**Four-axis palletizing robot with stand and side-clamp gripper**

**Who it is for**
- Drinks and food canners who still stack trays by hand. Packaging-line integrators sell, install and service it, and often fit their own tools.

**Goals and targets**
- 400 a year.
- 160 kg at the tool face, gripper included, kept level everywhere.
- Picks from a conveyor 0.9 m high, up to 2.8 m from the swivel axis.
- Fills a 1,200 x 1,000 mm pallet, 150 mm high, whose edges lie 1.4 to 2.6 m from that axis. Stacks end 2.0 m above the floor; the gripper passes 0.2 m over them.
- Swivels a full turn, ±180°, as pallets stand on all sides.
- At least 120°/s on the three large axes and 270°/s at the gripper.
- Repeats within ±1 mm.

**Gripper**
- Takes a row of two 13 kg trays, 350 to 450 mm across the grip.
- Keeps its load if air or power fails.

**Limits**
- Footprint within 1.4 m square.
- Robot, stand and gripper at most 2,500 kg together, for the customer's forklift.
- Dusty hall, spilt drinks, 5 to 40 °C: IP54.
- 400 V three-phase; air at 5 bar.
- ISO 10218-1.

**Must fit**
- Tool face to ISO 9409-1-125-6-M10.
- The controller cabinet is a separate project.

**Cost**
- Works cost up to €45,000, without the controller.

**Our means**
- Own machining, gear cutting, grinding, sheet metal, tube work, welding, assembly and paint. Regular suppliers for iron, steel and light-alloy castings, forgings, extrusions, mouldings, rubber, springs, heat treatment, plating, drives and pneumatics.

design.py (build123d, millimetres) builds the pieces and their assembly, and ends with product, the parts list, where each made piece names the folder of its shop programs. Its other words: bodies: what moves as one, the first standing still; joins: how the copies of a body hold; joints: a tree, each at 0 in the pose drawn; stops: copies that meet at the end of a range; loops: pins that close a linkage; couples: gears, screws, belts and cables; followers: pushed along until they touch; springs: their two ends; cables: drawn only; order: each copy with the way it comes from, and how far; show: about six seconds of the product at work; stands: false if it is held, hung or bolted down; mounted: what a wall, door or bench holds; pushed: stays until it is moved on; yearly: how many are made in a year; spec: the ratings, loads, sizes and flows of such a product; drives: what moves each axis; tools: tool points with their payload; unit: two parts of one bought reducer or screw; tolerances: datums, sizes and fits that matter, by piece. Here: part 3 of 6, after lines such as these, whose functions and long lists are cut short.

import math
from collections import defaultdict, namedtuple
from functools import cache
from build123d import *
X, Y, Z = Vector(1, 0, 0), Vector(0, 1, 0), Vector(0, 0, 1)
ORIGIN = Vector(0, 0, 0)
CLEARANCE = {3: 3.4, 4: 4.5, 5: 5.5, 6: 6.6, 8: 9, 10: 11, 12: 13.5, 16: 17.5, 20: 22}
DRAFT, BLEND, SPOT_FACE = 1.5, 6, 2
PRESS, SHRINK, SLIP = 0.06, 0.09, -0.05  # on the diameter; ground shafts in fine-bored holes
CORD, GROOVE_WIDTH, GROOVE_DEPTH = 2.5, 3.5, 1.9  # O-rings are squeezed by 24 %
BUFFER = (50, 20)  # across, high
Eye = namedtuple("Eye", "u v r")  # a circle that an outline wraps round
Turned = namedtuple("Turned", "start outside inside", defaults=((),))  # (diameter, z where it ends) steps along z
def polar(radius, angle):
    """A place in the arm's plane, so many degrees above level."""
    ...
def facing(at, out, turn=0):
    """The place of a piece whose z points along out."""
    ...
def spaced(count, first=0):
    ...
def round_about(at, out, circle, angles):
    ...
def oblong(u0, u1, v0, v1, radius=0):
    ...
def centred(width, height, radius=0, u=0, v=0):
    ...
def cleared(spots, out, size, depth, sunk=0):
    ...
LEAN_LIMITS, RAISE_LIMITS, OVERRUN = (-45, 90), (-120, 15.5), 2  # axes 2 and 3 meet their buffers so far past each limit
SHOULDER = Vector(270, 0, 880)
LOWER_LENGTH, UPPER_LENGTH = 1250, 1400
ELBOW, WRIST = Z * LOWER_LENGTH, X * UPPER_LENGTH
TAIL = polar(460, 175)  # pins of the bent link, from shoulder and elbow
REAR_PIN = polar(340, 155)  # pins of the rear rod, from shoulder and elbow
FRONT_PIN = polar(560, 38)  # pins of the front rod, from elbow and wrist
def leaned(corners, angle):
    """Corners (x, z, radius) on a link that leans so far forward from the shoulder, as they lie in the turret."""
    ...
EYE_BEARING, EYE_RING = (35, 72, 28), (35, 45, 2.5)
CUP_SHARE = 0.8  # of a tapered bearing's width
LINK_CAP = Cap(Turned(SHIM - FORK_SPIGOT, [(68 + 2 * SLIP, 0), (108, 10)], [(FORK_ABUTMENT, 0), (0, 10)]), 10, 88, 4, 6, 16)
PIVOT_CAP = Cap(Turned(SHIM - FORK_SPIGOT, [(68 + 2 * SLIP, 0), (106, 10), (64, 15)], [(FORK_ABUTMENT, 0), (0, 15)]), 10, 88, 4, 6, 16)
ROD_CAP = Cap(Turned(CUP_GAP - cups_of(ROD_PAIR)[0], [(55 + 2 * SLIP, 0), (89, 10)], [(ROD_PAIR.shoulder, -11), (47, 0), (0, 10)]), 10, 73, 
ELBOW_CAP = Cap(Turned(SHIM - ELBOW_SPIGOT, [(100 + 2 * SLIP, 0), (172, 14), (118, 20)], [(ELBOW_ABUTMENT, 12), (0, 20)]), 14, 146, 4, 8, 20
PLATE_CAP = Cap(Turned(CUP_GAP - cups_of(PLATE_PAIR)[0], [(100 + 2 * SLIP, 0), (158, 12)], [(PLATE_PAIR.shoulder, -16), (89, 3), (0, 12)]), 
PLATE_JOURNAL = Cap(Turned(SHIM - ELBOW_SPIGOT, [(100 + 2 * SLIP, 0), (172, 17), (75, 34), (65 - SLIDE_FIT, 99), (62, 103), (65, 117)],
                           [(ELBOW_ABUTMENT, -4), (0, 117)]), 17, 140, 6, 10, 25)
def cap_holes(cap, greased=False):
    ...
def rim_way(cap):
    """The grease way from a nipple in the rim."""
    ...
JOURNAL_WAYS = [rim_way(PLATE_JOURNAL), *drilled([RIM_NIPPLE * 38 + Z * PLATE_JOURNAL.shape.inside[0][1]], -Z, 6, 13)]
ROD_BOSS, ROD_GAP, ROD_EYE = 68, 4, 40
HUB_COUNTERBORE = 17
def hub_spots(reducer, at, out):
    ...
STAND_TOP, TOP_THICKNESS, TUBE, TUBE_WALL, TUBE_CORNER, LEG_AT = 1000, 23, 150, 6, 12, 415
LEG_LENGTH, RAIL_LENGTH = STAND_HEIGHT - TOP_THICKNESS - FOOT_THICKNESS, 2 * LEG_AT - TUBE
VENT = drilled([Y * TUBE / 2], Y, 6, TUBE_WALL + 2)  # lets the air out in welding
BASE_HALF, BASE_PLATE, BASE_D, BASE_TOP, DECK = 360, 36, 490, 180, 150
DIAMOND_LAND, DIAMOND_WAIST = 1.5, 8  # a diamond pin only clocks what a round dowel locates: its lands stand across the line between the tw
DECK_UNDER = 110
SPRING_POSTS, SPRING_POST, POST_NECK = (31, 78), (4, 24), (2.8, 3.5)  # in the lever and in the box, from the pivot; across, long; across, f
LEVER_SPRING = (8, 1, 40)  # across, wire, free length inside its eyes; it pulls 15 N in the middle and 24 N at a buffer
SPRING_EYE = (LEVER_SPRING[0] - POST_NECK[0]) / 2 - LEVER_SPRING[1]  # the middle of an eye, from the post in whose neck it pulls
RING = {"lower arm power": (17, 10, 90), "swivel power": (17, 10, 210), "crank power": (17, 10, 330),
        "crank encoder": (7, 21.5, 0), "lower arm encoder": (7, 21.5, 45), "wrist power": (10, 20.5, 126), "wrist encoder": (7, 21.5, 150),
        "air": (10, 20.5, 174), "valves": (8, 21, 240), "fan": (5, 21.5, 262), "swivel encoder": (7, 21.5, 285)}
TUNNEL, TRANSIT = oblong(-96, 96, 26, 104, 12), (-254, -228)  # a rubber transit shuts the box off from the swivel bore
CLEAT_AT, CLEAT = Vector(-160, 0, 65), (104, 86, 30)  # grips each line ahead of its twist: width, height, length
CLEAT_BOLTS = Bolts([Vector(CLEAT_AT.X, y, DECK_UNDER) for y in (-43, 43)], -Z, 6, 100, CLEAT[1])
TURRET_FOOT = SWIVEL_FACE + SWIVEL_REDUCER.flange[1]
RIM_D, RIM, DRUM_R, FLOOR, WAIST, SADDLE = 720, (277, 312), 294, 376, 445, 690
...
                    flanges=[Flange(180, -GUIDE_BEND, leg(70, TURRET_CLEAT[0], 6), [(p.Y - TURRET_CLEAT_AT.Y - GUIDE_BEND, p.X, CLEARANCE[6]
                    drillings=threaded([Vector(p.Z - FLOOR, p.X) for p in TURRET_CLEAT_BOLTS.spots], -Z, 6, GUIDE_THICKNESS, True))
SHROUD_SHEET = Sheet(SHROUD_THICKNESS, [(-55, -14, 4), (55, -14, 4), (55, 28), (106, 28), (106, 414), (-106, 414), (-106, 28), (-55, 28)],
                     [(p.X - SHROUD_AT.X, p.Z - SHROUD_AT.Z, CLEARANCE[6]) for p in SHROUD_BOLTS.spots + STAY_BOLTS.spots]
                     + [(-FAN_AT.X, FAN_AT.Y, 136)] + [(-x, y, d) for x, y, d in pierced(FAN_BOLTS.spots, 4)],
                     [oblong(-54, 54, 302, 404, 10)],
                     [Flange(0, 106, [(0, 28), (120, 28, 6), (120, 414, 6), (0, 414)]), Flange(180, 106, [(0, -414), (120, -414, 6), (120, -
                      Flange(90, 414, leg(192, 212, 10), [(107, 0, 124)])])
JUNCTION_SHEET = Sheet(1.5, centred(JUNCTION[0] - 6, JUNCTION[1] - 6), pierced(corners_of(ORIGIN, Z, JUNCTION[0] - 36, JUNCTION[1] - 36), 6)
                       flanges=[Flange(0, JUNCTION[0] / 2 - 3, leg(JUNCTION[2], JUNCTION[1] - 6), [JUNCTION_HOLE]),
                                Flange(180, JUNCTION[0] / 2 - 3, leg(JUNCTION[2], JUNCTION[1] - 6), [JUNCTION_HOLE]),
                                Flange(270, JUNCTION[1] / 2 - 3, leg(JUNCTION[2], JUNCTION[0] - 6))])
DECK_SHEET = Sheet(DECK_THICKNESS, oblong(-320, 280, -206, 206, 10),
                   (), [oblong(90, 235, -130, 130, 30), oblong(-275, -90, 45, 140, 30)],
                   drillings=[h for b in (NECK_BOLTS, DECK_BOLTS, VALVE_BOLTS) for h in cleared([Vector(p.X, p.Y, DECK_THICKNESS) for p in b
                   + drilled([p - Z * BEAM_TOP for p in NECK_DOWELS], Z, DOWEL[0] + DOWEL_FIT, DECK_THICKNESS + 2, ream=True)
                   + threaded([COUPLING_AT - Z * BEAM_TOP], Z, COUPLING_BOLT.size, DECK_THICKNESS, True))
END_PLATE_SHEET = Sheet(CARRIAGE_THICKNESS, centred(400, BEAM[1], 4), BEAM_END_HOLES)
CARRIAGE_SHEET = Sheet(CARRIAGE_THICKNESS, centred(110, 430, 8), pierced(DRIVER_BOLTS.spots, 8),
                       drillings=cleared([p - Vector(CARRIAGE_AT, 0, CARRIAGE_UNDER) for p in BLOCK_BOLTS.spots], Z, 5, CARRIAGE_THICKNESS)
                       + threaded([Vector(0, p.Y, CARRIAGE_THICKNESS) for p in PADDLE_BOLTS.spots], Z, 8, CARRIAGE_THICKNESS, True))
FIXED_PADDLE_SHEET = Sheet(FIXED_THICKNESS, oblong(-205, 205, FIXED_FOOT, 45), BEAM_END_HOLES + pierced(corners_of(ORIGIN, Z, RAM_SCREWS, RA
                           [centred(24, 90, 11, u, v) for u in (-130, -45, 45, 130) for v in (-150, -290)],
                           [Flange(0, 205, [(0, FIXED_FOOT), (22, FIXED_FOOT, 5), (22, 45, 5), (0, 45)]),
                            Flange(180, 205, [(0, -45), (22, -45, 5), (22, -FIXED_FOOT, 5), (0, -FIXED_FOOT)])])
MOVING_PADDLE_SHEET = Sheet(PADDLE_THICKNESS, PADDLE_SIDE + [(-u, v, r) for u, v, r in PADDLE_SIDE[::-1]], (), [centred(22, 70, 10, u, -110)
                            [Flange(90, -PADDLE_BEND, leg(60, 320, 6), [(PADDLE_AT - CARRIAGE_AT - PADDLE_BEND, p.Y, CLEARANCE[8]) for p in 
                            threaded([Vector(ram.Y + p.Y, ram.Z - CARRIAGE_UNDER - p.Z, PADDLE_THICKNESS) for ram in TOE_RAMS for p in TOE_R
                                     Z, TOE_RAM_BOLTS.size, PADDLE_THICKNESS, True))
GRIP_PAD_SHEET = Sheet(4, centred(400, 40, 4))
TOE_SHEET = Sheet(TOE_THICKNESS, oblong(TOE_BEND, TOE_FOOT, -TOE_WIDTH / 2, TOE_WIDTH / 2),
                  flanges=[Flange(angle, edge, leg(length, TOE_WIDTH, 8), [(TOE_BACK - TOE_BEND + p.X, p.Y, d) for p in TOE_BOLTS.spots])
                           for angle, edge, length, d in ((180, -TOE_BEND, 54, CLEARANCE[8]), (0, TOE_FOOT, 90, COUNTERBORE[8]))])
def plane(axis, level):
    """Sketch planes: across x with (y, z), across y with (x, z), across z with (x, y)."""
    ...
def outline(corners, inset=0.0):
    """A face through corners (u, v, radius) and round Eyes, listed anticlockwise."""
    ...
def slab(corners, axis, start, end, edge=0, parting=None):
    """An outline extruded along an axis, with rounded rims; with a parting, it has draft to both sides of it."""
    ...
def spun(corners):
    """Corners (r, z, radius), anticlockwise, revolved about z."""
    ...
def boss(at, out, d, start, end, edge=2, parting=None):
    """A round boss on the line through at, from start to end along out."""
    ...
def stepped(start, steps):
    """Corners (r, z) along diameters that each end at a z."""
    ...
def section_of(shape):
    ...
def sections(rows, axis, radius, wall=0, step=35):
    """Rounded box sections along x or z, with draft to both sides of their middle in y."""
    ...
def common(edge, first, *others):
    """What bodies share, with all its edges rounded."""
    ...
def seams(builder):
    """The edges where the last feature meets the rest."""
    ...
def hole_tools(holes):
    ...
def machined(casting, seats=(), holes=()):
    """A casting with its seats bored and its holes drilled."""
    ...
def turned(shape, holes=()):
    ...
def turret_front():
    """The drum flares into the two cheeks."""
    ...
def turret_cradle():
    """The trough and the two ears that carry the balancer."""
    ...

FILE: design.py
@cache
def turret_casting():
    trough = (BALANCER_Y - CRADLE_HALF, BALANCER_Y + CRADLE_HALF)
    pin, motor = SHOULDER + REAR_PIN, SWIVEL_MOTOR_AT
    with BuildPart() as turret:
        # ring, rim and floor; the drum rises behind to the cradle
        add(spun([(0, TURRET_FOOT), (BASE_D / 2, TURRET_FOOT), (BASE_D / 2, RIM[0]), (RIM_D / 2, RIM[0]), (RIM_D / 2, RIM[1]),
                  (DRUM_R, RIM[1], 10), (DRUM_R, 700), (0, 700)]))
        chamfer(turret.edges().filter_by(GeomType.CIRCLE).filter_by_position(Axis.Z, TURRET_FOOT, RIM[0] + 1), 3)
        fillet(turret.edges().filter_by(GeomType.CIRCLE).group_by(SortBy.RADIUS)[-1].sort_by(Axis.Z)[-1], 4)
        add(turret_cradle())
        add(slab([(-245, 330), (-245, 690, 10), (-436, 690, 14), (-436, 640, 20), (-290, 470, 40), (-290, 330)], "y", -88, -30, 8))
        add(slab(oblong(-250, 110, -500, 20), "z", FLOOR, 1000), mode=Mode.SUBTRACT)
        add(slab(oblong(-400, 0, -500, -88.5), "z", FLOOR, 1000), mode=Mode.SUBTRACT)
        add(slab([(50, -400), (400, -400), (400, 400), (104, 400), (104, 250), (50, 250)], "z", 600, 900), mode=Mode.SUBTRACT)
        add(turret_front())
        # bracket and pedestal of the rear rod, with two ribs under them
        add(common(8, slab([(-270, 285), (50, 285), (50, 446), (-112, 446)], "z", 600, 852),
                   slab([(270, 630), (450, 815), (450, 900), (270, 900)], "x", -300, 100)))
        add(slab([(-112, 820), (46, 820), (20, 940, 80), Eye(pin.X, pin.Z, 52), (-96, 900, 60)], "y", 393, 443, 8))
        fillet(seams(turret), BLEND)
        add(boss(TURRET_ROD_SEAT.at, Y, 108, -ROD_BOSS, 0, 5))
        fillet(seams(turret), BLEND)
        add([slab([(240, 300), (322, 300), (308, 640, 10), (240, 690)], "x", x - 16, x + 16, 7) for x in (-35, 48)])
        add([boss(Vector(-150, 0, z), Y, 44, 240, y, 4) for z, y in ((625, 312), (705, 376))])
        fillet(seams(turret), BLEND)
        add([boss(s.at, s.out, 112, -20, 0) for s in TRUNNION_SEATS])
        add(Rot(0, 0, RIM_PAD_ANGLE) * slab(RIM_PAD, "z", RIM[1] - 6, RIM_PAD_TOP, (0, 3)))
        # arc for the movable stops, with its lugs
        add(common(3, boss(SHOULDER, Y, 2 * ARC_R, ARC_Y, CHEEK_IN[0], 0), slab([(72, 900), (420, 740), (600, 740), (600, 1200), (72, 1200)], "y", -300, -200)))
        rear, front = STOP_NOSE[0] - BUFFER[1], STOP_NOSE[1] + BUFFER[1]
        add(slab(leaned([(rear, 165), (rear, 298, 4), (-95, 221, 20), (-95, 140)], LEAN_LIMITS[0] - OVERRUN), "y", REAR_LUG_EYE.Y, LUG_Y, 4))
        add(slab(leaned([(front, 135), (150, 90), (190, 212, 20), (125, 290, 10), (front, 290, 6)], LEAN_LIMITS[1] + OVERRUN), "y", ARC_Y + 2, LUG_Y, 4))
        add(slab([(270, 1100), (345, 1090), (345, 1160, 6), (322, 1160, 5), (308, 1138, 5), (296, 1162, 5), (270, 1162, 6)], "y", ARC_Y + 1, NOSE_ZERO.Y - 4, 3))
        # bracket and post of the crank's buffers
        add(slab(leaned([(BUFFER[1], 168, 6), (76, 160, 6), (58, 240, 8), (BUFFER[1], 240, 5)], BRACKET_LEAN), "y", CHEEK_IN[0] - 10, FINGER_Y[1] + 6, 4))
        post = leaned([(CRANK_HEEL.X + x, CRANK_HEEL.Z - BUFFER[1], 6) for x in (32, -32)], POST_LEAN)
        add(slab([(-184, FLOOR - 8), (-84, FLOOR - 8), *post], "y", CRANK_HEEL.Y - 29, CRANK_HEEL.Y + 29, 4))
        # the rooms inside
        hollow = spun([(0, FLOOR), (DRUM_R - 32, FLOOR), (DRUM_R - 24, FLOOR + 8), (DRUM_R - 24, WAIST + 8), (DRUM_R + 170, WAIST + 260), (0, WAIST + 260)])
        add(common(0, hollow, slab([(-10, 360), (284, 360), (284, WAIST + 36), (378, SADDLE - 24), (325, SADDLE - 24), (325, 720), (-10, 720)], "y", -200, 230)),
            mode=Mode.SUBTRACT)
        add(common(0, hollow, slab([(84, 360), (240, 360), (240, 500, 30), (372, SADDLE - 20, 12), (84, SADDLE + 10, 20)], "y",
                                   *(bolts.spots[0].Y for bolts in WINDOW_BOLTS))), mode=Mode.SUBTRACT)
        add(slab([(trough[0], 584, 150), (trough[1], 584, 150), (trough[1], 1000), (trough[0], 1000)], "x", -500, 62), mode=Mode.SUBTRACT)
        add(common(0, boss(ORIGIN, Z, 2 * DRUM_R - 52, FLOOR, 760, 0), slab(oblong(-300, 20, trough[0] + 1, 300), "z", 300, 800)), mode=Mode.SUBTRACT)
        add(Rot(0, 0, 130) * slab(oblong(-135, 135, FLOOR, 452, 12), "x", 200, 330), mode=Mode.SUBTRACT)
        add(slab(EAR_WEB, "y", *EAR_WEB_Y, 4))
        fillet([edge for edge in seams(turret) if edge.center().Z < FLOOR + 1], BLEND)
        add([boss(p, Z, 46, SADDLE - p.Z - 10, 0, 3) for p in SADDLE_PADS])
        # pad of the swivel motor over the pinion's housing
        add(slab(centred(2 * PAD_HALF, 2 * PAD_HALF, 18, motor.X, motor.Y), "z", 404, MOTOR_PAD, (8, 4)))
        add(slab([Eye(motor.X, motor.Y, 68), Eye(IDLER_AT.X, IDLER_AT.Y, 80)], "z", 285, 410, 6))
        fillet(seams(turret), BLEND)
        add(boss(IDLER_AT, Z, 60, 400, MOTOR_PAD))
        add(slab(centred(110, 30, 6, SHROUD_AT.X, SHROUD_AT.Z), "y", SHROUD_AT.Y, SHROUD_AT.Y + 30, 3))
        add(spun([(0, 200), (182, 200), (182, 252), (188, 252), (188, 296), (178, 296), (178, GEAR_ROOF), (0, GEAR_ROOF)]), mode=Mode.SUBTRACT)
        add(slab([Eye(IDLER_AT.X, IDLER_AT.Y, 68), Eye(0, 0, 68)], "z", 300, GEAR_ROOF), mode=Mode.SUBTRACT)
        add(boss(motor, Z, 90, 302, 470), mode=Mode.SUBTRACT)
        add(Pos(IDLER_AT) * spun([(0, 267), (25, 267, 4), (25, 303, 2), (16.5, 303), (16, IDLER.z0 + SPOT_FACE), (0, IDLER.z0 + SPOT_FACE)]))
        # bays between ribs lighten the ring round the gear room
        bay = slab([(150, -34), (264, -64, 14), (273, 0, 200), (264, 64, 14), (150, 34)], "z", 304, GEAR_ROOF - 5)
        add([Rot(0, 0, GEAR_LINE + a) * bay for a in range(43, 330, 34)], mode=Mode.SUBTRACT)
        # each cheek's recess, pocket and cable window
        for seat, face in zip(CHEEK_SEATS, CHEEK_OUT):
            add(boss(seat.at, seat.out, 340, 6, 90, 0), mode=Mode.SUBTRACT)
            add(slab([(88, 508, 22), (170, 504, 22), (318, 684, 16), (180, 700, 150), (88, 745, 16)], "y", face - CHEEK_POCKET, face + CHEEK_POCKET, 8), mode=Mode.SUBTRACT)
            add(slab([(122, 528, 16), (170, 528, 20), (232, 602, 20), (232, 644, 16), (124, 644, 16)], "y", face - 110, face + 110), mode=Mode.SUBTRACT)
        add(slab([(-85, 872, 10), (15, 872, 10), (0, 945, 10), (-76, 945, 10)], "y", 428, 460, 6), mode=Mode.SUBTRACT)
        add(common(0, slab([(-225, 262), (24, 262), (24, 418, 10), (-100, 418, 10)], "z", 600, 826, 8),
                   slab([(250, 648), (430, 833), (250, 833)], "x", -300, 100)), mode=Mode.SUBTRACT)
    return turret.part


def make_turret():
    return machined(turret_casting(), TURRET_SEATS, [IDLER_FOOT, *DOG_DOWEL_HOLES, *TURRET_TOOLING, *TURRET_HOLES])

@cache
def lower_arm_casting():
    pin = BALANCER_PIN
    with BuildPart() as arm:
        loft(sections(LOWER_ROWS, "z", 16))
        add(boss(ORIGIN, Y, 2 * HUB_R, -125, 186, 10))
        fillet(seams(arm), BLEND)
        add(boss(ORIGIN, Y, 262, 170, HUB_FACE))
        add(boss(CRANK_STUB_SEAT.at, -Y, 108, -20, 0))
        # stop block, cover pad and the bosses of the rubber pads
        add(slab([(-36, 258, 8), (70, 250, 20), (138, 262, 8), (108, 334, 12), (24, 340, 12), (-18, 310, 12)], "y", LUG_Y + 6, -110, 6))
        fillet(seams(arm), BLEND)
        add(slab(oblong(*STOP_NOSE, STOP_RADIUS - BUFFER[0] / 2, 318, 5), "y", NOSE_ZERO.Y, LUG_Y + 20, (3, 0)))
        add(slab(centred(ARM_COVER[0] + 6, ARM_COVER[1] + 6, 16, 0, ARM_COVER_AT.Z), "x", ARM_COVER_AT.X, -10, 1))
        add([boss(p, -X, 46, -30, 0, 3) for p in ARM_PADS])
        fillet(seams(arm), BLEND)
        add(slab(centred(60, 70, 8, 20, 1040), "x", -42, -24, 3))
        fillet(seams(arm), BLEND)
        # hollow shank, open foot, and the fork with the scoop that the upper arm folds into
        loft(sections(LOWER_ROOM, "z", 12, step=50), mode=Mode.SUBTRACT)
        add(slab(LUG_SHELF, "y", *SHELF_Y, 4))
        fillet(seams(arm), BLEND)
        add(slab(centred(20, 36, 8, sum(STOP_NOSE) / 2, 286), "y", STOP_Y, -80, 6), mode=Mode.SUBTRACT)
        add(slab([(82, 274, 8), (116, 276, 8), (100, 318, 6), (82, 320, 6)], "y", -210, -150, 5), mode=Mode.SUBTRACT)
        add(slab([(-200, -200), (60, -200), (60, -90, 30), (116, -30, 60), (116, 172, 20), (-200, 172)], "y", -72, 165, FOOT_BLEND), mode=Mode.SUBTRACT)
        add(slab([(-120, 1040), (0, FORK_FLOOR, 14), (34, FORK_FLOOR, 14), (152, 730), (200, 730), (200, 1400), (-120, 1400)], "y", -SCOOP_HALF, SCOOP_HALF, 10),
            mode=Mode.SUBTRACT)
        add([boss(ELBOW, out, 2 * ELBOW_R, FORK_HALF, ELBOW_HALF) for out in (-Y, Y)])
        add(slab(FLOOR_WINDOW, "z", 1060, 1130), mode=Mode.SUBTRACT)
        add(slab(centred(ARM_COVER[0] - 50, ARM_COVER[1] - 50, 14, 0, ARM_COVER_AT.Z), "x", -50, 10), mode=Mode.SUBTRACT)
        add(slab(oblong(-36, 44, -10, 110, 24), "x", 100, 160), mode=Mode.SUBTRACT)
        add(boss(ORIGIN, Y, 130, HUB_FLOOR, 230, 6), mode=Mode.SUBTRACT)
        # the two lugs of the balancer's pin
        back = round(pin.X) - LUG_RADIUS
        add(slab([(back, -46, 42), (-50, -46, 40), (124, 90), (124, 195), (10, 195), (-70, 50, 60), (back, 38, 38)], "y", *NEAR_LUG, 4))
        fillet(seams(arm), LUG_BLEND)
        tip = PIN_BORES[0][1] - SPOT_FACE
        add(facing(pin, Y) * spun([(0, tip), (22, tip), (34, 166), (34, 172), (0, 172)]))
        add(boss(pin, Y, PIN_WINDOW, -140, -60, 0), mode=Mode.SUBTRACT)
    return arm.part


def make_lower_arm():
    with BuildPart() as arm:
        add(machined(lower_arm_casting(), LOWER_SEATS, LOWER_TOOLING + LOWER_HOLES))
        add(facing(BALANCER_PIN, Y) * plain(NEAR_LUG[0] - 1, PIN_BORES), mode=Mode.SUBTRACT)
    return arm.part


@cache
def crank_casting():
    fork = [(-490, -166, 20), (-250, -150, 30), (-215, -20, 30), (-275, 40, 60), Eye(TAIL.X, TAIL.Z, 57), (-512, -55, 30)]
    with BuildPart() as crank:
        add(slab([(-428, -174, 10), (-235, -152, 200), Eye(0, 0, HUB_R), (-190, 5, 90), (-294, -41, 80), (-428, -52, 10)], "y", -178, -134, 6))
        add(boss(CRANK_HUB_SEAT.at, -Y, 262, -20, 0))
        add(boss(CRANK_BEARING_SEAT.at, Y, 128, -20, 0))
        add(slab(fork, "y", SLOT[0] - EAR + 3, SLOT[1] + EAR - 3, 6))
        fillet(seams(crank), BLEND)
        add(common(4, slab(THROAT, "y", -170, -70), slab(THROAT_FLARE, "z", -150, 110)))
        add([boss(s.at, s.out, 112, -20, 0) for s in LINK_FORK_SEATS])
        add(slab([(-600, -50), (-150, -36), (-150, 200), (-600, 200)], "y", *SLOT, 3), mode=Mode.SUBTRACT)
        finger = [polar(r, a) for r, a in ((135, FINGER[0]), (ARC_R - 2, FINGER[0]), (ARC_R - 2, FINGER[1]), (135, FINGER[1] + 14))]
        add(slab([(p.X, p.Z, 5) for p in finger], "y", *FINGER_Y, 3))
        # the rib along the neck, and the seat of the counterweight under it
        add(slab(oblong(-600, -426, -260, -96), "y", -200, WEIGHT_AT.Y + 3), mode=Mode.SUBTRACT)
        add(slab([(-566, CRANK_HEEL.Z, 14), (-420, CRANK_HEEL.Z, 14), (-420, -70), (-566, -82, 14)], "y", WEIGHT_AT.Y + 2, WEIGHT_AT.Y + 44, 4))
        add(slab(centred(116, 116, 10, WEIGHT_AT.X, WEIGHT_AT.Z), "y", WEIGHT_AT.Y, WEIGHT_AT.Y + 10))
        add(slab([(-560, -92, 6), (-477, -74, 200), (-215, -54, 6), (-215, -34, 6), (-477, -54, 200), (-560, -72, 6)], "y", -184, -132, 5))
        # pockets in both ears and both flanks
        for y0, y1 in ((-190, -152), (-50, -20)):
            add(slab([(-392, -26, 8), (-262, -18, 8), (-300, 22, 14), (-384, 48, 8)], "y", y0, y1, 5), mode=Mode.SUBTRACT)
        for y0, y1 in ((-200, -160), (-112, -20)):
            add(slab([(-408, -150, 12), (-262, -134, 12), (-250, -74, 12), (-408, -84, 12)], "y", y0, y1, 6), mode=Mode.SUBTRACT)
        add(slab(oblong(-560, -432, -260, -100, 14), "y", WEIGHT_AT.Y + 44, 0), mode=Mode.SUBTRACT)
    return crank.part


def make_crank():
    return machined(crank_casting(), CRANK_SEATS, [*CRANK_TOOLING, *CRANK_HOLES, CRANK_OUTLET])


def counterweight_skin():
    inner = WEIGHT_AT.Y - 3
    with BuildPart() as weight:
        loft([plane("y", inner) * outline([(-846, -192), (-668, -284), (-583, -252), (-598, 44), (-846, 48)]),
              plane("y", -485) * outline([(-779, -192), (-660, -253.5), (-594, -228.7), (-607.1, 30.5), (-779, 33.3)])], ruled=True)
        split(bisect_by=Plane((0, -485, -170), z_dir=(0, 1, 1)))
        fillet(weight.edges(), WEIGHT_EDGE)
        neck = [(-670, -266, 20), (-432, -234, 14), (-432, -104, 14), (-560, -104, 50), (-670, -20, 20)]
        add(common(8, slab(neck, "y", -300, inner - 3), slab([(-700, -250), (-615, -250, 20), (-570, -184, 50), (-400, -184), (-400, -100), (-700, -100)], "z", -300, 50)))
        add(slab(centred(106, 106, 10, WEIGHT_AT.X, WEIGHT_AT.Z), "y", inner - 20, WEIGHT_AT.Y))
    return weight.part


def counterweight_cores():
    return [boss(p, Z, 34, -300, 0, 8) for p in WEIGHT_CORES]


def make_counterweight():
    with BuildPart() as weight:
        add(counterweight_skin())
        add(counterweight_cores(), mode=Mode.SUBTRACT)
        add(hole_tools(WEIGHT_HOLES), mode=Mode.SUBTRACT)
    return weight.part


def link_casting():
    half = LINK_THICKNESS / 2
    x, z, d = LINK_EYE
    with BuildPart() as link:
        add(slab(LINK_OUTLINE, "y", -half, half, 8, parting=0))
        add([boss(Z * at, Y, 80, -half - 1, half + 1, parting=0) for at in (0, LOWER_LENGTH)])
        eye = [(0, -half - 1), (d / 2 + 12, -half - 1), (d / 2 + 1, -half + 0.2, 5), (d / 2, 0), (d / 2 + 1, half - 0.2, 5), (d / 2 + 12, half + 1), (0, half + 1)]
        add(facing(Vector(x, 0, z), Y) * spun(eye), mode=Mode.SUBTRACT)
    return link.part


def make_bent_link():
    return machined(link_casting(), LINK_SEATS, LINK_TOOLING)


def rod_casting(length):
    wide, narrow = ROD_EYE_D / 2 - 1, ROD_BAR[0] / 2
    edge = [(ROD_EYE_FLAT - 10, -wide), (ROD_FLARE, -narrow, 400), (length - ROD_FLARE, -narrow, 400), (length - ROD_EYE_FLAT + 10, -wide)]
    with BuildPart() as rod:
        add(slab(edge + [(u, -v, *r) for u, v, *r in edge[::-1]], "y", -ROD_BAR[1] / 2, ROD_BAR[1] / 2, 7, parting=0))
        add([slab([Eye(x, 0, ROD_EYE_D / 2), Eye(x + ROD_EYE_FLAT, 0, ROD_EYE_D / 2)], "y", -ROD_EYE / 2, ROD_EYE / 2, 3, parting=0)
             for x in (0, length - ROD_EYE_FLAT)])
    return rod.part


def make_rear_rod():
    return machined(rod_casting(LOWER_LENGTH), rod_seats(LOWER_LENGTH), rod_holes(LOWER_LENGTH))


def make_front_rod():
    return machined(rod_casting(UPPER_LENGTH), rod_seats(UPPER_LENGTH), rod_holes(UPPER_LENGTH))


def flange_opening():
    return slab(centred(128, 136, 14, 0, ARM_FLANGE_AT.Z), "x", SPLIT - 50, SPLIT + 40)


@cache
def elbow_casing_casting():
    cover = SIDE_COVER_AT
    with BuildPart() as casing:
        loft(sections(CASING_ROWS, "x", 14))
        add(boss(TAIL, Y, 114, SLOT[0] - EAR, SLOT[1] + EAR, 3))
        add(slab(centred(*ARM_FLANGE_SIZE, 14, 0, ARM_FLANGE_AT.Z), "x", SPLIT - 32, SPLIT, (5, 0)))
        add(slab(centred(SIDE_COVER[0] + 6, SIDE_COVER[1] + 6, 26, cover.X, cover.Z), "y", cover.Y, -80, 1))
        add(slab(oblong(14, 74, 98, 148, 8), "y", -93, -80, 2))
        add(boss(CASING_BOSS, -Z, 40, -20, 0, 3))
        loft(sections(CASING_ROOM, "x", 10, step=38), mode=Mode.SUBTRACT)
        add(slab([(-128, 16), (-60, 0), (170, 0), (100, 34), (-110, 34)], "y", -81, 77))  # ribs beside the cable slot
        add(slab(oblong(-112, 125, -30, 30, 20), "z", -30, 40), mode=Mode.SUBTRACT)
        add([boss(ORIGIN, out, 158, 32, CASING_HALF) for out in (Y, -Y)])
        add(slab([(-540, -60), (-290, -60), (-380, 50, 40), (-380, 200), (-540, 200)], "y", *SLOT, 3), mode=Mode.SUBTRACT)
        add(flange_opening(), mode=Mode.SUBTRACT)
        add(slab(centred(SIDE_COVER[0] - 48, SIDE_COVER[1] - 48, 16, cover.X, cover.Z), "y", -100, -60), mode=Mode.SUBTRACT)
    return casing.part


def make_elbow_casing():
    return machined(elbow_casing_casting(), CASING_SEATS + LINK_FORK_SEATS, CASING_HOLES)


@cache
def upper_arm_casting():
    with BuildPart() as arm:
        loft(sections(UPPER_ROWS, "x", 18))
        add(slab(centred(*ARM_FLANGE_SIZE, 14, 0, ARM_FLANGE_AT.Z), "x", SPLIT, SPLIT + ARM_FLANGE, (0, 3)))
        add(boss(WRIST, Y, 124, -WRIST_HALF, WRIST_HALF, 3))
        add(slab(oblong(1228, 1340, -50, 50, 16), "z", -74, -45, 4))
        add([boss(Vector(x, y, z), -Z, 20, -14, 0, 3) for x, z in ((850, -43), (940, -45)) for y in (-35, 35)])
        add([boss(Vector(x, y, z), Z, 20, -14, 0, 3) for x, z in ((590, 152), (1070, 96)) for y in (-35, 35)])
        add([slab(centred(44, 100, 8, x), "z", z, z + 11, 2) for x, z in ((400, 8), (500, 7))])
        loft(sections(UPPER_ROWS[:-1], "x", 10, UPPER_WALL), mode=Mode.SUBTRACT)
        add(flange_opening(), mode=Mode.SUBTRACT)
        add(slab(oblong(1285, 1500, -34, 34, 20), "z", -40, 100), mode=Mode.SUBTRACT)
        add(slab(oblong(1345, 1500, -34, 34, 10), "z", -100, 0), mode=Mode.SUBTRACT)
        add(slab([Eye(1266, 0, 24), Eye(1302, 0, 24)], "z", -90, -30), mode=Mode.SUBTRACT)
    return arm.part


def make_upper_arm():
    with BuildPart() as arm:
        add(machined(upper_arm_casting(), UPPER_SEATS, UPPER_TOOLING + UPPER_HOLES))
        add([facing(land.at, land.out) * slab(centred(land.width, land.height), "z", 0, 3) for land in ARM_LANDS], mode=Mode.SUBTRACT)
    return arm.part


@cache
def elbow_plate_casting():
    with BuildPart() as plate:
        loft(sections(PLATE_ROWS, "x", 10))
        add(boss(ORIGIN, Y, 172, *PLATE_HUB, 4))
        add([boss(s.at, s.out, 106, -ROD_BOSS, 0, 4) for s in (PLATE_REAR_SEAT, PLATE_FRONT_SEAT)])
        add(boss(PLATE_REAR_SEAT.at, -Y, 96, 0, 40, 0), mode=Mode.SUBTRACT)
        add(slab([(234, 204, 4), (260, 230, 4), (234, 256, 4), (208, 230, 4)], "y", 181, 195, 2))
        add(slab([(-35, 112, 14), (70, 96, 60), (118, 58, 10), (372, 290, 10), (362, 332, 10), (-35, 212, 14)], "y", PLATE_FLOOR, 290, 8), mode=Mode.SUBTRACT)
        loft(sections([(-236, 292, 360, 90, 162), (-150, 244, 330, 54, 180), (-96, 222, 310, 50, 194), (-58, 222, 300, 104, 204)], "x", 10), mode=Mode.SUBTRACT)
        add(boss(PLATE_BOSS, Y, PLATE_BOSS_D, -26, 0))
    return plate.part


def make_elbow_plate():
    return machined(elbow_plate_casting(), PLATE_SEATS, PLATE_TOOLING + PLATE_HOLES)


@cache
def wrist_body_casting():
    heel = [Eye(0, 0, 60), (-12, -124, 20), (32, -130, 30), (135, -206, 10)]
    horn = [(372, -206, 12), (374, 5, 60), (440, 110, 80), (466, 200, 100), (468, 255, 80), Eye(FRONT_PIN.X, FRONT_PIN.Z, 52), (345, 268, 120), (80, 72, 80)]
    motor = WRIST_MOTOR_SEAT.at
    with BuildPart() as wrist:
        add(slab(heel + horn, "y", 84, WRIST_EARS[1] - 3, 8))
        add(slab([(86, -20, 30), (160, -92, 20), (208, -92, 10), (208, 128, 10), (92, 44, 20)], "y", 60, 104, 6), mode=Mode.SUBTRACT)
        add(slab([(222, -92, 10), (364, -92, 10), (364, 158, 10), (250, 158, 10), (222, 140, 10)], "y", 60, 114, 6), mode=Mode.SUBTRACT)
        add(slab(oblong(110, 170, -38, 12, 6), "y", 96, 110, 2))
        add(slab(heel + [(260, -206), (260, -113), (128, -113, 90), (72, -30, 100)], "y", WRIST_EARS[0] + 3, -WRIST_HALF - 6, 8))
        add([boss(s.at, s.out, 114, WRIST_HALF + 4 - abs(s.at.Y), 0, 3) for s in WRIST_FORK_SEATS])
        add(boss(HORN_SEAT.at, -Y, 110, -ROD_BOSS, 0, 6))
        add([boss(p, Y, 16, 0, 90, 1) for p in JUNCTION_BOLTS.spots])
        # gear case, motor block and the reducer's seat
        add(slab([(134, -116, 12), (369, -116, 30), (369, 126, 12), (134, 126, 12)], "z", -204, WRIST_DECK - 4, 8))
        add(slab(centred(142, 144, 16, motor.X, motor.Y), "z", -164, motor.Z, (10, 4)))
        add(boss(TOOL_AXIS, Z, 216, WRIST_FOOT, -190))
        add(boss(TOOL_AXIS, Z, 84, WRIST_ROOF, WRIST_DECK))
        add(boss(ROTARY_BOLT.spots[0], Z, 20, -20, 0))
        add(Pos(TOOL_AXIS) * spun([(0, -220), (83, -220), (83, -198), (87, -198), (87, -178), (100, -166, 6), (100, WRIST_ROOF, 6), (0, WRIST_ROOF)]), mode=Mode.SUBTRACT)
        add(boss(motor, Z, 116, -73, -10, 3), mode=Mode.SUBTRACT)
    return wrist.part


def make_wrist_body():
    return machined(wrist_body_casting(), WRIST_SEATS, WRIST_TOOLING + WRIST_HOLES)


def rod_end_casting(stock=0):
    half, neck, foot = EYE_BEARING[2] / 2, ROD_END_FLAT.width / 2, -ROD_END_NECK
    with BuildPart() as eye:
        add(boss(ORIGIN, Y, ROD_END_D, -half, half, parting=0))
        add(slab([(2 - neck, foot + 8, 6), (neck - 2, foot + 8, 6), Eye(0, 0, ROD_END_D / 2 - 2)], "y", 2 - half, half - 2, 3, parting=0))
        add(slab(oblong(-neck, neck, foot - (stock or 3), -ROD_END_D / 2, 3), "y", -neck, neck, 2, parting=0))
        if not stock:
            split(bisect_by=Plane.XY.offset(foot))
    return eye.part


def make_rod_end_eye():
    return machined(rod_end_casting(), ROD_END_SEATS, ROD_END_HOLES)


def barrel_flange(start, end):
    """A square of four lugs round the barrel."""
    return slab(centred(250, 250, 14), "z", start, end, parting=BARREL_JOINT)


def barrel_room():
    r, mouth = BARREL_D / 2 - BARREL_WALL - 2, BARREL_JOINT - 20
    steps = stepped(BARREL_FRONT, [(bore - 4, BARREL_FRONT - k * SPRING_STEP) for k, bore in enumerate(SPRING_BORES, 1)] + [(76, BARREL_FRONT)])
    return spun([(0, mouth), (r, mouth), (r, BARREL_FRONT, 4), *steps, (0, BARREL_FRONT)])


@cache
def balancer_housing_casting():
    r = BARREL_D / 2
    with BuildPart() as housing:
        add(spun([(0, BARREL_JOINT), (r + 2, BARREL_JOINT), (r, BARREL_FRONT + 16, 24), (46, BARREL_FRONT + 42, 16), (45, NOSE, 3), (0, NOSE)]))
        add(barrel_flange(BARREL_JOINT, BARREL_JOINT + 22))
        fillet(seams(housing), BLEND)
        add(boss(ORIGIN, Y, 88, -TRUNNION_HALF, TRUNNION_HALF, 3))
        fillet(seams(housing), 4)
        add([Rot(0, 0, angle) * slab(BARREL_RIB, "y", -14, 14, 4) for angle in spaced(4, 45)])
        add(barrel_room(), mode=Mode.SUBTRACT)
    return housing.part


def make_balancer_housing():
    return machined(balancer_housing_casting(), BALANCER_SEATS, BARREL_HOLES + NOSE_HOLES)


def balancer_cap_skin():
    r = BARREL_D / 2
    with BuildPart() as cap:
        add(spun([(0, CAP_END), (r - 2, CAP_END, 26), (r + 2, BARREL_JOINT), (0, BARREL_JOINT)]))
        add(barrel_flange(BARREL_JOINT - BARREL_BOLTS.grip, BARREL_JOINT))
        fillet(seams(cap), BLEND)
        add(slab([Eye(p.X, p.Y, 16) for p in LID_BOLTS.spots[::-1]], "z", CAP_END - 3, CAP_END + 2, parting=CAP_END + 2))
    return cap.part


def balancer_cap_room():
    r = BARREL_D / 2
    return spun([(0, CAP_END - 30), (30, CAP_END - 30), (31, CAP_END + 12), (r - 13, CAP_END + 12, 14), (r - 8, BARREL_JOINT),
                 (r - 9, BARREL_JOINT + 30), (0, BARREL_JOINT + 30)])


def make_balancer_cap():
    return machined(balancer_cap_skin() - balancer_cap_room(), holes=BARREL_CAP_HOLES)


# ================================================================ turned pieces
def make_link_cap():
    return turned(LINK_CAP.shape, cap_holes(LINK_CAP, greased=True))


def make_pivot_cap():
    return turned(PIVOT_CAP.shape, cap_holes(PIVOT_CAP, greased=True))


def make_rod_cap():
    return turned(ROD_CAP.shape, cap_holes(ROD_CAP, greased=True))


def make_elbow_cap():
    return turned(ELBOW_CAP.shape, cap_holes(ELBOW_CAP) + [rim_way(ELBOW_CAP)])


def make_plate_cap():
    return turned(PLATE_CAP.shape, cap_holes(PLATE_CAP, greased=True))


def make_plate_journal():
    return turned(PLATE_JOURNAL.shape, cap_holes(PLATE_JOURNAL) + JOURNAL_WAYS)


def make_link_pin():
    return turned(LINK_PIN)


def make_wrist_shaft():
    return turned(WRIST_SHAFT)


def make_trunnion_pin():
    return turned(TRUNNION_PIN, TRUNNION_PIN_HOLES + TRUNNION_PIN_WAY)


def make_elbow_shaft():
    return turned(ELBOW_SHAFT)


def make_crank_stub():
    return turned(CRANK_STUB, puller_hole(CRANK_STUB))


def make_rod_pin():
    return turned(ROD_PIN, ROD_PIN_HOLES)


def make_rod_spacer():
    return turned(ROD_SPACER_RING)


def make_plate_spacer():
    return turned(PLATE_SPACER_RING)


def make_motor_plate():
    return turned(MOTOR_PLATE, MOTOR_PLATE_HOLES)


def make_tool_flange():
    return turned(FLANGE, [*FLANGE_HOLES, *FLANGE_ZERO, FLANGE_OUTLET])


def make_swivel_sleeve():
    return turned(SWIVEL_SLEEVE, SLEEVE_HOLES)


def make_wrist_sleeve():
    d, top = WRIST_SLEEVE.outside[-1]
    with BuildPart() as sleeve:
        add(turned(WRIST_SLEEVE))
        with BuildSketch(Plane.XY.offset(top)):
            Rectangle(d + 2, DRIVE_SLOT[0])
        extrude(amount=-DRIVE_SLOT[1], mode=Mode.SUBTRACT)
    return sleeve.part


def make_sleeve_liner():
    return turned(SLEEVE_LINER)

def make_idler_shaft():
    return turned(IDLER_SHAFT, puller_hole(IDLER_SHAFT))


def make_lever_pin():
    return turned(LEVER_PIN)


def make_pinion_washer():
    return turned(PINION_WASHER)


def make_balancer_pin():
    return turned(BALANCER_PIN_SHAPE, BALANCER_PIN_HOLES)


def make_balancer_bush():
    return turned(BALANCER_BUSH, BUSH_HOLES)


def make_spring_seat():
    return turned(SPRING_SEAT)


def make_tool_adapter():
    return turned(ADAPTER, ADAPTER_HOLES)


def make_pull_rod():
    with BuildPart() as rod:
        with BuildSketch():
            Circle(PULL_ROD_D / 2)
        extrude(amount=PULL_ROD_LENGTH)
        add(hole_tools(PULL_ROD_HOLES), mode=Mode.SUBTRACT)
    return rod.part


def coil_spring(size):
    with BuildPart() as spring:
        with BuildSketch():
            Circle(size.outside / 2)
            Circle(size.outside / 2 - size.wire, mode=Mode.SUBTRACT)
        extrude(amount=size.fitted)
    return spring.part


def make_outer_spring():
    return coil_spring(OUTER_SPRING)


def make_inner_spring():
    return coil_spring(INNER_SPRING)


# ================================================================ gears
# The flanks are hobbed with stock, and are ground on the finished bore after hardening, as they run at 12 and 20 m/s
FLANK_STOCK, FLANK_GRADE = 0.15, 5  # on each flank; ISO 1328
BACKLASH = 0.05  # of the module, on each wheel as ground
KEYS = {35: (10, 20.5, 20.8), 22: (6, 13.5, 13.8)}  # DIN 6885: width, top of key and of keyway from the axis


def teeth(gear):
    """Involute teeth of 20 degrees; the first points along x."""
    pressure, pitch = math.radians(20), gear.module * gear.teeth / 2
    base, root, tip = pitch * math.cos(pressure), pitch - 1.25 * gear.module, pitch + gear.module

    def half_tooth(r):
        roll = math.acos(min(base / r, 1))
        return (math.pi / 2 - BACKLASH) / gear.teeth + math.tan(pressure) - pressure - math.tan(roll) + roll

    def point(r, angle):
        return Vector(r * math.cos(angle), r * math.sin(angle))

    foot, edges = max(base, root), []
    radii = [foot + (tip - foot) * (k / 5) ** 1.5 for k in range(6)]
    for k in range(gear.teeth):
        here, following = (2 * math.pi * n / gear.teeth for n in (k, k + 1))
        for side in (-1, 1):
            edges.append(Edge.make_spline([point(r, here + side * half_tooth(r)) for r in radii]))
            if root < base:
                edges.append(Edge.make_line(*(point(r, here + side * half_tooth(base)) for r in (root, base))))
        edges.append(Edge.make_three_point_arc(*(point(tip, here + side * half_tooth(tip)) for side in (-1, 0, 1))))
        edges.append(Edge.make_line(point(root, here + half_tooth(foot)), point(root, following - half_tooth(foot))))
    return Face(Wire(edges))


def keyway(shaft_d, z0, z1):
    width, _, top = KEYS[shaft_d]
    return slab(oblong(0, top, -width / 2, width / 2), "z", z0, z1)


def gear_wheel(gear, blank, holes=(), key=None, relief=None):
    with BuildPart() as wheel:
        revolve(section_of(blank), Axis.Z)
        with BuildSketch(Plane.XY.offset(gear.z0)):
            Circle(gear.module * (gear.teeth / 2 + 3))
            add(teeth(gear), mode=Mode.SUBTRACT)
        extrude(amount=gear.z1 - gear.z0, dir=Z, mode=Mode.SUBTRACT)
        if holes or key:
            add(hole_tools(holes) or keyway(*key), mode=Mode.SUBTRACT)
        if relief:
            add(boss(ORIGIN, Z, *relief, 0), mode=Mode.SUBTRACT)
    return wheel.part


def make_swivel_gear():
    return gear_wheel(SWIVEL_GEAR, SWIVEL_GEAR_BLANK, gear_holes(SWIVEL_GEAR_BOLTS))


def make_idler_gear():
    return gear_wheel(IDLER, IDLER_BLANK)


def make_swivel_pinion():
    return gear_wheel(SWIVEL_PINION, SWIVEL_PINION_BLANK, key=SWIVEL_PINION_KEY, relief=SWIVEL_PINION_RELIEF)


def make_wrist_gear():
    return gear_wheel(WRIST_GEAR, WRIST_GEAR_BLANK, gear_holes(WRIST_GEAR_BOLTS))


def make_wrist_pinion():
    return gear_wheel(WRIST_PINION, WRIST_PINION_BLANK, key=WRIST_PINION_KEY)


# ================================================================ sheet, plate and sections
def blank_of(corners, holes=(), windows=()):
    with BuildSketch() as blank:
        add(outline(corners))
        for x, y, d in holes:
            with Locations((x, y)):
                Circle(d / 2, mode=Mode.SUBTRACT)
        for window in windows:
            add(outline(window), mode=Mode.SUBTRACT)
    return blank.sketch


def folded(sheet):
    t, r = sheet.thickness, bend_radius(sheet)
    with BuildPart() as piece:
        extrude(blank_of(sheet.panel, sheet.holes, sheet.windows), t, dir=Z)
        for flange in sheet.flanges:
            turn = Rot(0, 0, flange.angle)
            root = turn * (plane("x", flange.edge) * outline(oblong(flange.outline[0][1], flange.outline[-1][1], 0, t)))
            revolve(root, Axis((turn * Pos(flange.edge, 0, t + r)).position, (turn * Pos(0, -1, 0)).position), 90)
            upright = turn * Plane((flange.edge + r + t, 0, t + r), x_dir=Z, z_dir=-X).location
            extrude(upright * blank_of(flange.outline, flange.holes), t, dir=(turn * Pos(-1, 0, 0)).position)
        if sheet.drillings:
            add(hole_tools(sheet.drillings), mode=Mode.SUBTRACT)
    return piece.part


def make_stand_top():
    return folded(STAND_TOP_SHEET)


def make_stand_foot():
    return folded(STAND_FOOT_SHEET)


def make_stand_gusset():
    return folded(GUSSET_SHEET)


def make_arm_cover():
    return folded(ARM_COVER_SHEET)


def make_arm_gasket():
    return folded(ARM_GASKET_SHEET)


def make_side_cover():
    return folded(SIDE_COVER_SHEET)


def make_side_gasket():
    return folded(SIDE_GASKET_SHEET)


def make_balancer_lid():
    return folded(LID_SHEET)


def make_swivel_dog():
    return folded(DOG_SHEET)


def make_stop_lever():
    return folded(LEVER_SHEET)


def make_panel_gasket():
    return folded(PANEL_GASKET_SHEET)


def make_connector_panel():
    return folded(PANEL_SHEET)


def make_battery_hatch():
    return folded(HATCH_SHEET)


def make_hatch_gasket():
    return folded(HATCH_GASKET_SHEET)


def make_harness_guide():
    return folded(GUIDE_SHEET)


def make_fan_shroud():
    return folded(SHROUD_SHEET)


def make_junction_cover():
    return folded(JUNCTION_SHEET)


def make_gripper_deck():
    return folded(DECK_SHEET)


def make_gripper_end_plate():
    return folded(END_PLATE_SHEET)


def make_gripper_carriage():
    return folded(CARRIAGE_SHEET)


def make_fixed_paddle():
    return folded(FIXED_PADDLE_SHEET)


def make_moving_paddle():
    return folded(MOVING_PADDLE_SHEET)


def make_grip_pad():
    return folded(GRIP_PAD_SHEET)


def make_toe_plate():
    return folded(TOE_SHEET)


def square_tube(length):
    with BuildPart() as tube:
        with BuildSketch():
            RectangleRounded(TUBE, TUBE, TUBE_CORNER)
            RectangleRounded(TUBE - 2 * TUBE_WALL, TUBE - 2 * TUBE_WALL, TUBE_CORNER - TUBE_WALL, mode=Mode.SUBTRACT)
        extrude(amount=length / 2, both=True)
        add(hole_tools(VENT), mode=Mode.SUBTRACT)
    return tube.part


def make_stand_leg():
    return square_tube(LEG_LENGTH)


def make_stand_rail():
    return square_tube(RAIL_LENGTH)


def make_gripper_beam():
    with BuildPart() as beam:
        with BuildSketch(Plane.YZ):
            Polygon(*BEAM_SECTION, align=None)
        extrude(amount=BEAM_LENGTH)
        add(hole_tools(BEAM_HOLES), mode=Mode.SUBTRACT)
    return beam.part


def make_driver_block():
    with BuildPart() as block:
        Box(*DRIVER_SIZE, align=(Align.CENTER, Align.CENTER, Align.MIN))
        add(hole_tools(DRIVER_HOLES), mode=Mode.SUBTRACT)
    return block.part


def make_battery_board():
    with BuildPart() as board:
        with BuildSketch():
            Rectangle(*BOARD[:2])
            with GridLocations(*BOARD_SCREWS, 2, 2):
                Circle(1.6, mode=Mode.SUBTRACT)
        extrude(amount=BOARD[2])
    return board.part


# ================================================================ bought pieces
PLAY = 0.04  # between the fixed and the turning part of a bought unit
HEADS = {3: (5.5, 2.5), 4: (7, 3), 5: (8.5, 4), 6: (10, 5), 8: (13, 6), 10: (16, 8), 12: (18, 10), 16: (24, 14), 20: (30, 17)}
BOTTOM = (Align.CENTER, Align.CENTER, Align.MIN)


def plain(start, outside, inside=()):
    """A round body in steps of (diameter, z where it ends)."""
    bore = stepped(start, inside or [(0, outside[-1][1])])
    return spun(stepped(start, outside) + bore[::-1])


def sockets(spots, out, d, depth):
    return [facing(p, out) * plain(-depth, [(d, 0)]) for p in spots]


def socket_screw(size, length):
    head, key = HEADS[size]
    with BuildPart() as screw:
        add(spun([(0, -length), (size / 2 - 0.5, -length), (size / 2, 0.5 - length), (size / 2, 0), (head / 2, 0), (head / 2, 0.9 * size),
                  (head / 2 - 0.1 * size, size), (0, size)]))
        with BuildSketch(Plane.XY.offset(size)):
            RegularPolygon(key / 2, 6, major_radius=False)
        extrude(amount=-0.55 * size, mode=Mode.SUBTRACT)
    return screw.part


def hexagon_piece(shank, across, height):
    """A hexagon on z = 0 with a round body through it."""
    with BuildPart() as piece:
        with BuildSketch():
            RegularPolygon(across / 2, 6, major_radius=False)
        extrude(amount=height)
        add(shank)
    return piece.part


def set_screw(size, length):
    with BuildPart() as screw:
        add(spun([(0, -length), (size / 2 - 0.6, -length), (size / 2, 0.6 - length), (size / 2, 0), (0, 0)]))
        with BuildSketch():
            RegularPolygon(size / 4, 6, major_radius=False)
        extrude(amount=-0.4 * length, mode=Mode.SUBTRACT)
    return screw.part


def hexagon_nut(size, across, height, collar=0):
    with BuildPart() as nut:
        with BuildSketch():
            RegularPolygon(across / 2, 6, major_radius=False)
            Circle(size / 2, mode=Mode.SUBTRACT)
        extrude(amount=height)
        if collar:
            add(spun([(size / 2, height), (0.47 * across, height), (0.4 * across, collar), (size / 2, collar)]))
    return nut.part


def lock_nut(bore, outside, width):
    with BuildPart() as nut:
        add(plain(0, [(outside, width)], [(bore, width)]))
        with PolarLocations(outside / 2, 4):
            Box(4, 5, width, align=BOTTOM, mode=Mode.SUBTRACT)
    return nut.part


def washer(bore, outside, thickness):
    return plain(0, [(outside - 0.2, thickness)], [(bore, thickness)])


def o_ring(bore):
    with BuildPart() as ring:
        Torus((bore + CORD) / 2, CORD / 2)
    return ring.part


def grommet(bore, hole, wall):
    return plain(-3, [(hole + 6, 0), (hole, wall), (hole + 6, wall + 3)], [(bore, wall + 3)])


def earth_lug():
    with BuildPart() as lug:
        extrude(blank_of([Eye(0, 0, 5), Eye(0, EARTH_BARREL.Y, 4)], [(0, 0, 5.3)]), 1, dir=Z)
        add(Pos(0, EARTH_BARREL.Y) * plain(0, [(7, EARTH_BARREL.Z)]))
    return lug.part


def in_ring(name):
    _, radius, angle = RING[name]
    return (X * radius).rotate(Axis.Z, angle)


def in_tunnel(name, x):
    """The ring lies on its side before it turns up into the swivel bore."""
    return Vector(x, in_ring(name).Y, CLEAT_AT.Z - in_ring(name).X)


def line_ways(x, length):
    return [way for name, (d, *_) in RING.items() for way in sockets([in_tunnel(name, x)], -X, d, length)]


def harness_cleat():
    width, height, length = CLEAT
    with BuildPart() as cleat:
        add(slab(centred(length, width, 5, CLEAT_AT.X), "z", DECK_UNDER - height, DECK_UNDER))
        add(line_ways(CLEAT_AT.X - length / 2, length), mode=Mode.SUBTRACT)
        add(sockets(CLEAT_BOLTS.spots, Z, CLEARANCE[6], height), mode=Mode.SUBTRACT)
    return cleat.part


def turret_cleat():
    width, depth, length = TURRET_CLEAT
    with BuildPart() as cleat:
        add(slab(centred(width, depth, 4, 0, TURRET_CLEAT_AT.Y - depth / 2), "z", TWIST_END, TWIST_END + length))
        for name, (d, *_) in RING.items():
            add(sockets([in_ring(name) + Z * TWIST_END], -Z, d, length), mode=Mode.SUBTRACT)
        add(hole_tools(cleared([p - Y * depth for p in TURRET_CLEAT_BOLTS.spots], -Y, 6, depth, depth - TURRET_CLEAT_BOLTS.grip)), mode=Mode.SUBTRACT)
    return cleat.part


def window_cleat():
    half = WINDOW_CLEAT_LENGTH / 2
    with BuildPart() as cleat:
        add(slab(WINDOW_CLEAT, "y", -half, half))
        for (x, z), d in {at: RING[name][0] for name, at in WINDOW_WAYS.items()}.items():
            add(sockets([Vector(x, half, z)], Y, d, 2 * half), mode=Mode.SUBTRACT)
        add(sockets(*WINDOW_CLEAT_HOLES), mode=Mode.SUBTRACT)
    return cleat.part


def cable_transit():
    with BuildPart() as transit:
        extrude(plane("x", TRANSIT[0]) * outline(TUNNEL, -1.5), TRANSIT[1] - TRANSIT[0])
        add(line_ways(TRANSIT[0], TRANSIT[1] - TRANSIT[0]), mode=Mode.SUBTRACT)
    return transit.part


def neck_grommet():
    with BuildPart() as insert:
        add(facing(NECK_WAY.at, NECK_WAY.out) * plain(-7, [(NECK_WAY.d + 1, 0), (NECK_WAY.d + 5, 3)]))
        for name, side in TOOL_LINES.items():
            add(sockets([NECK_WAY.at + (-3, side, 0)], NECK_WAY.out, RING[name][0], 10), mode=Mode.SUBTRACT)
    return insert.part


def rotary_stator():
    top, level = ROTARY_ENDS[1], TORQUE_ARM.Z
    with BuildPart() as stator:
        add(plain(level, [(54, top)]))
        add(slab([Eye(0, 0, 20), Eye(TORQUE_ARM.X, 0, 9)], "z", level, level + ROTARY_BOLT.grip))
        add(plain(level, [(30 + PLAY, 10 - PLAY), (36 + PLAY, top - 12)]), mode=Mode.SUBTRACT)
        add(sockets([TORQUE_ARM], -Z, CLEARANCE[6], ROTARY_BOLT.grip), mode=Mode.SUBTRACT)
    return stator.part


def rotary_rotor():
    with BuildPart() as rotor:
        add(plain(ROTARY_ENDS[0], [(WRIST_SLEEVE.inside[0][0] + 2 * SLIP, 0), (40, 3), (30, 10), (36, ROTARY_ENDS[1] - 12 - PLAY)]))
        add(slab(centred(39, DRIVE_SLOT[0] + 2 * SLIP), "z", 0.5 - DRIVE_SLOT[1], 1))
    return rotor.part


def coupling_clamp():
    with BuildPart() as clamp:
        add(slab(centred(*COUPLING_CLAMP[:2], 4, COUPLING_AT.X, COUPLING_AT.Y), "z", COUPLING_AT.Z, COUPLING_AT.Z + COUPLING_CLAMP[2], (0, 2)))
        for at, d, length in COUPLINGS.values():
            add(sockets([at], X, d, length), mode=Mode.SUBTRACT)
        add(sockets(COUPLING_BOLT.spots, -Z, CLEARANCE[6], COUPLING_BOLT.grip), mode=Mode.SUBTRACT)
    return clamp.part


def air_coupling():
    _, d, length = COUPLINGS["air"]
    return plain(0, [(d - 3, 4), (d, length - 4), (d - 3, length)], [(RING["air"][0], 18), (7, length - 18), (RING["air"][0], length)])


def lead_coupling():
    _, d, length = COUPLINGS["valves"]
    return plain(0, [(d - 4, 10), (d, 46), (d - 3, 48), (d + 1, 58), (d, length - 10), (d - 4, length)])


def dowel(d, length):
    return spun([(0, 0), (d / 2 - 1, 0), (d / 2, 1), (d / 2, length - 1), (d / 2 - 1, length), (0, length)])


def diamond_pin(d, length):
    """A dowel whose free half is relieved to two lands, on y."""
    with BuildPart() as pin:
        add(dowel(d, length))
        with BuildSketch(Plane.XY.offset(length / 2)):
            Circle(d)
            flank = [(DIAMOND_LAND / 2, -d / 2), (DIAMOND_WAIST / 2, 0), (DIAMOND_LAND / 2, d / 2)]
            Polygon(*flank, *[(-u, -v) for u, v in flank], align=None, mode=Mode.SUBTRACT)
        extrude(amount=length / 2, mode=Mode.SUBTRACT)
    return pin.part


def spring_post():
    """z = 0 is the middle of its neck."""
    (d, length), (neck, end) = SPRING_POST, POST_NECK
    return plain(end - length, [(d + PRESS, -0.7), (neck, 0.7), (d, end)])


def lever_spring():
    """From post to post along z."""
    (d, wire, _), eye, span = LEVER_SPRING, SPRING_EYE, SPRING_POSTS[1] - SPRING_POSTS[0]
    with BuildPart() as spring:
        add(plain(eye + d / 2 + 0.5, [(d, span - eye - d / 2 - 0.5)], [(d - 2 * wire, span - eye - d / 2 - 0.5)]))
        for z, way in ((eye, 1), (span - eye, -1)):
            add(facing(Z * z, Y) * plain(-wire / 2, [(d, wire / 2)], [(d - 2 * wire, wire / 2)]))
            with Locations(((d - wire) / 2, 0, z + way * 3)):
                Cylinder(0.45 * wire, 6)
    return spring.part


def eye_bolt():
    with BuildPart() as bolt:
        add(plain(-27, [(16, 0), (35, 9)]))
        with Locations(Pos(0, 0, 33) * Rot(0, 90, 0)):
            Torus(24.5, 7)
    return bolt.part


def lip_seal(bore, outside, width):
    a, b = bore / 2, outside / 2
    return spun([(a, 0), (b, 0), (b, width), (b - 1.5, width), (b - 1.5, 2), (a + 2, 2), (a + 2, width - 1), (a, width - 1)])


def taper_cone(bore, outside, width):
    """Inner ring and rollers of a tapered or angular bearing; its back lies on z = 0."""
    a, h = bore / 2, (outside - bore) / 2
    return spun([(a + h * r, width * z) for r, z in ((0, 0), (0.4, 0), (0.4, 0.15), (0.8, 0.15), (0.8, 0.3), (0.62, 0.7), (0.62, 0.9), (0.3, 0.9), (0.3, 1), (0, 1))])


def taper_cup(bore, outside, width):
    a, h = bore / 2, (outside - bore) / 2
    race = [(a + h * r + PLAY / 2, width * z) for r, z in ((0.62, 1), (0.62, 0.7), (0.8, 0.3), (0.8, 1 - CUP_SHARE))]
    return spun(race + [(outside / 2, (1 - CUP_SHARE) * width), (outside / 2, width)])


def ball_inner(bore, outside, width):
    h = outside - bore
    return plain(0, [(bore + 0.32 * h, 0.25 * width), (bore + 0.8 * h, 0.75 * width), (bore + 0.32 * h, width)], [(bore, width)])


def ball_outer(bore, outside, width):
    h = outside - bore
    return plain(0, [(outside, width)], [(bore + 0.62 * h, 0.25 * width - PLAY), (bore + 0.8 * h + PLAY, 0.75 * width + PLAY), (bore + 0.62 * h, width)])


def closed_bearing(bore, outside, width):
    return plain(0, [(outside, width)], [(bore + PLAY, width)])


def motor_frame(motor, z0, z1):
    """The square frame, hollowed at the corners for the flange's screws."""
    a, b = motor.square / 2 - 3, motor.circle / 2 * math.sqrt(0.5) - 1.3 * motor.bolt
    quarter = [(a, b - 4, 5), (b + 3, b + 3, 10), (b - 4, a, 5)]
    return slab([(*tuple(Vector(u, v).rotate(Axis.Z, turn))[:2], r) for turn in spaced(4) for u, v, r in quarter], "z", z0, z1, 2)


def motor_stator(motor, side_holes=()):
    bore, outside, width = motor.bearing
    with BuildPart() as stator:
        add(slab(centred(motor.square, motor.square, 12), "z", 0, motor.flange, (0, 2)))
        add(plain(-motor.pilot, [(motor.spigot + SLIP, 0)]))
        add(motor_frame(motor, 4, motor.length))
        with Locations((0, 0, motor.flange + 12)), PolarLocations(motor.square / 2 - 3, 4), Locations(*[(0, motor.square * v) for v in (-0.17, 0.17)]):
            Box(4, 6, motor.length - motor.flange - 24, align=BOTTOM, mode=Mode.SUBTRACT)
        add(plain(-motor.pilot, [(bore + 1, 4), (outside, 4 + width), (0.72 * motor.square, 16 + width), (0.5 * motor.square + 1, motor.length - 12),
                                 (0.72 * motor.square, motor.length)]), mode=Mode.SUBTRACT)
        with PolarLocations(motor.circle / 2, 4, 45):
            Cylinder(CLEARANCE[motor.bolt] / 2, motor.flange, align=BOTTOM, mode=Mode.SUBTRACT)
        if side_holes:
            add(sockets(*side_holes), mode=Mode.SUBTRACT)
    return stator.part


def motor_rotor(motor, shoulder):
    bore, _, width = motor.bearing
    key, top, _ = KEYS[motor.shaft_d]
    end = motor.length + motor.brake
    with BuildPart() as rotor:
        add(plain(-motor.shaft, [(motor.shaft_d - 0.02, -shoulder), (bore, 4 + width + PLAY), (bore + 8, 16 + width), (0.5 * motor.square, motor.length - 12),
                                 (bore + 8, motor.length - PLAY), (bore, end - 6), (12, end + 20)]))
        add(slab(oblong(0, top, 0.01 - key / 2, key / 2 - 0.01), "z", 12 - motor.shaft, -shoulder - 3))
        add(sockets([Z * -motor.shaft], -Z, motor.screw, 2.5 * motor.screw), mode=Mode.SUBTRACT)
    return rotor.part


def motor_sockets(motor):
    """Where the power and the encoder plug sit."""
    y = motor.square / 2 + 2
    return Vector(-0.13 * motor.square, y, motor.length + motor.brake / 2), Vector(0.13 * motor.square, y, motor.length + motor.brake + 18)


def motor_brake(motor):
    bore, outside, width = motor.bearing
    end = motor.length + motor.brake
    with BuildPart() as brake:
        add(motor_frame(motor, motor.length, end))
        add(facing(motor_sockets(motor)[0], Y) * plain(-8, [(motor.plug + 8, 0), (motor.plug, 10)]))
        add([Pos(p) * socket_screw(motor.bolt // 2, 10) for p in round_about(Z * end, Z, 0.9 * motor.square, spaced(4, 28))])
        add(plain(motor.length, [(outside, motor.length + width), (bore + 1, end)]), mode=Mode.SUBTRACT)
    return brake.part


def motor_encoder(motor):
    start = motor.length + motor.brake
    with BuildPart() as encoder:
        add(spun([(0, start + 21), (6.5, start + 21), (6.5, start), (motor.cap_d / 2, start), (motor.cap_d / 2 - 2, start + motor.cap, 9), (0, start + motor.cap)]))
        add(facing(motor_sockets(motor)[1], Y) * plain(-0.34 * motor.square, [(24, 0), (16, 10)]))
    return encoder.part


PLUG_RISE, PLUG_NOSE = 38, 34


def angle_plug(thread):
    d = thread + 8
    with BuildPart() as plug:
        add(plain(0, [(d, 18), (d - 5, PLUG_RISE)], [(thread, 11), (0, PLUG_RISE)]))
        add(boss(Z * PLUG_RISE, X, d - 3, -d / 2, PLUG_NOSE, 4))
    return plug.part


def reducer_bearings(reducer):
    """Where the backs of the two main bearings' inner rings lie."""
    return reducer.case[0] + 12, reducer.case[1]


def reducer_case(reducer, sunk=0):
    (z0, z1), (f0, f1), (_, outside, width) = reducer.case, reducer.flange, reducer.bearing
    first, second = reducer_bearings(reducer)
    steps = [(reducer.spigot + SLIP, f0)] * (f0 > z0) + [(reducer.d, f1), (reducer.spigot + SLIP, z1)]
    with BuildPart() as case:
        add(plain(z0, steps, [(outside, first + width), (reducer.carrier_d + 2, second - width), (outside, z1)]))
        with Locations((0, 0, f0)), PolarLocations(reducer.circle / 2, reducer.count, 180 / reducer.count):
            Cylinder(CLEARANCE[reducer.bolt] / 2, f1 - f0, align=BOTTOM, mode=Mode.SUBTRACT)
            if sunk:
                Cylinder(10, sunk, align=BOTTOM, mode=Mode.SUBTRACT)
    return case.part


def reducer_carrier(reducer, tapped_size, openings):
    """A carrier that is bolted through has a rebate for its O-ring."""
    rebate = [] if tapped_size else [(reducer.carrier_d - 2 * GROOVE_WIDTH, GROOVE_DEPTH)]
    with BuildPart() as carrier:
        add(turned(Turned(0, [*rebate, (reducer.carrier_d + SLIP, reducer.case[0]), (reducer.carrier_d, reducer.length)], reducer.bores)))
        if tapped_size:
            add(sockets(hub_spots(reducer, ORIGIN, Z), -Z, tapped_size, 2 * tapped_size), mode=Mode.SUBTRACT)
        else:
            add(hole_tools(cleared(hub_spots(reducer, Z * reducer.length, Z), Z, 16, reducer.length, HUB_COUNTERBORE)), mode=Mode.SUBTRACT)
        for opening in openings:
            add(sockets(*opening), mode=Mode.SUBTRACT)
    return carrier.part
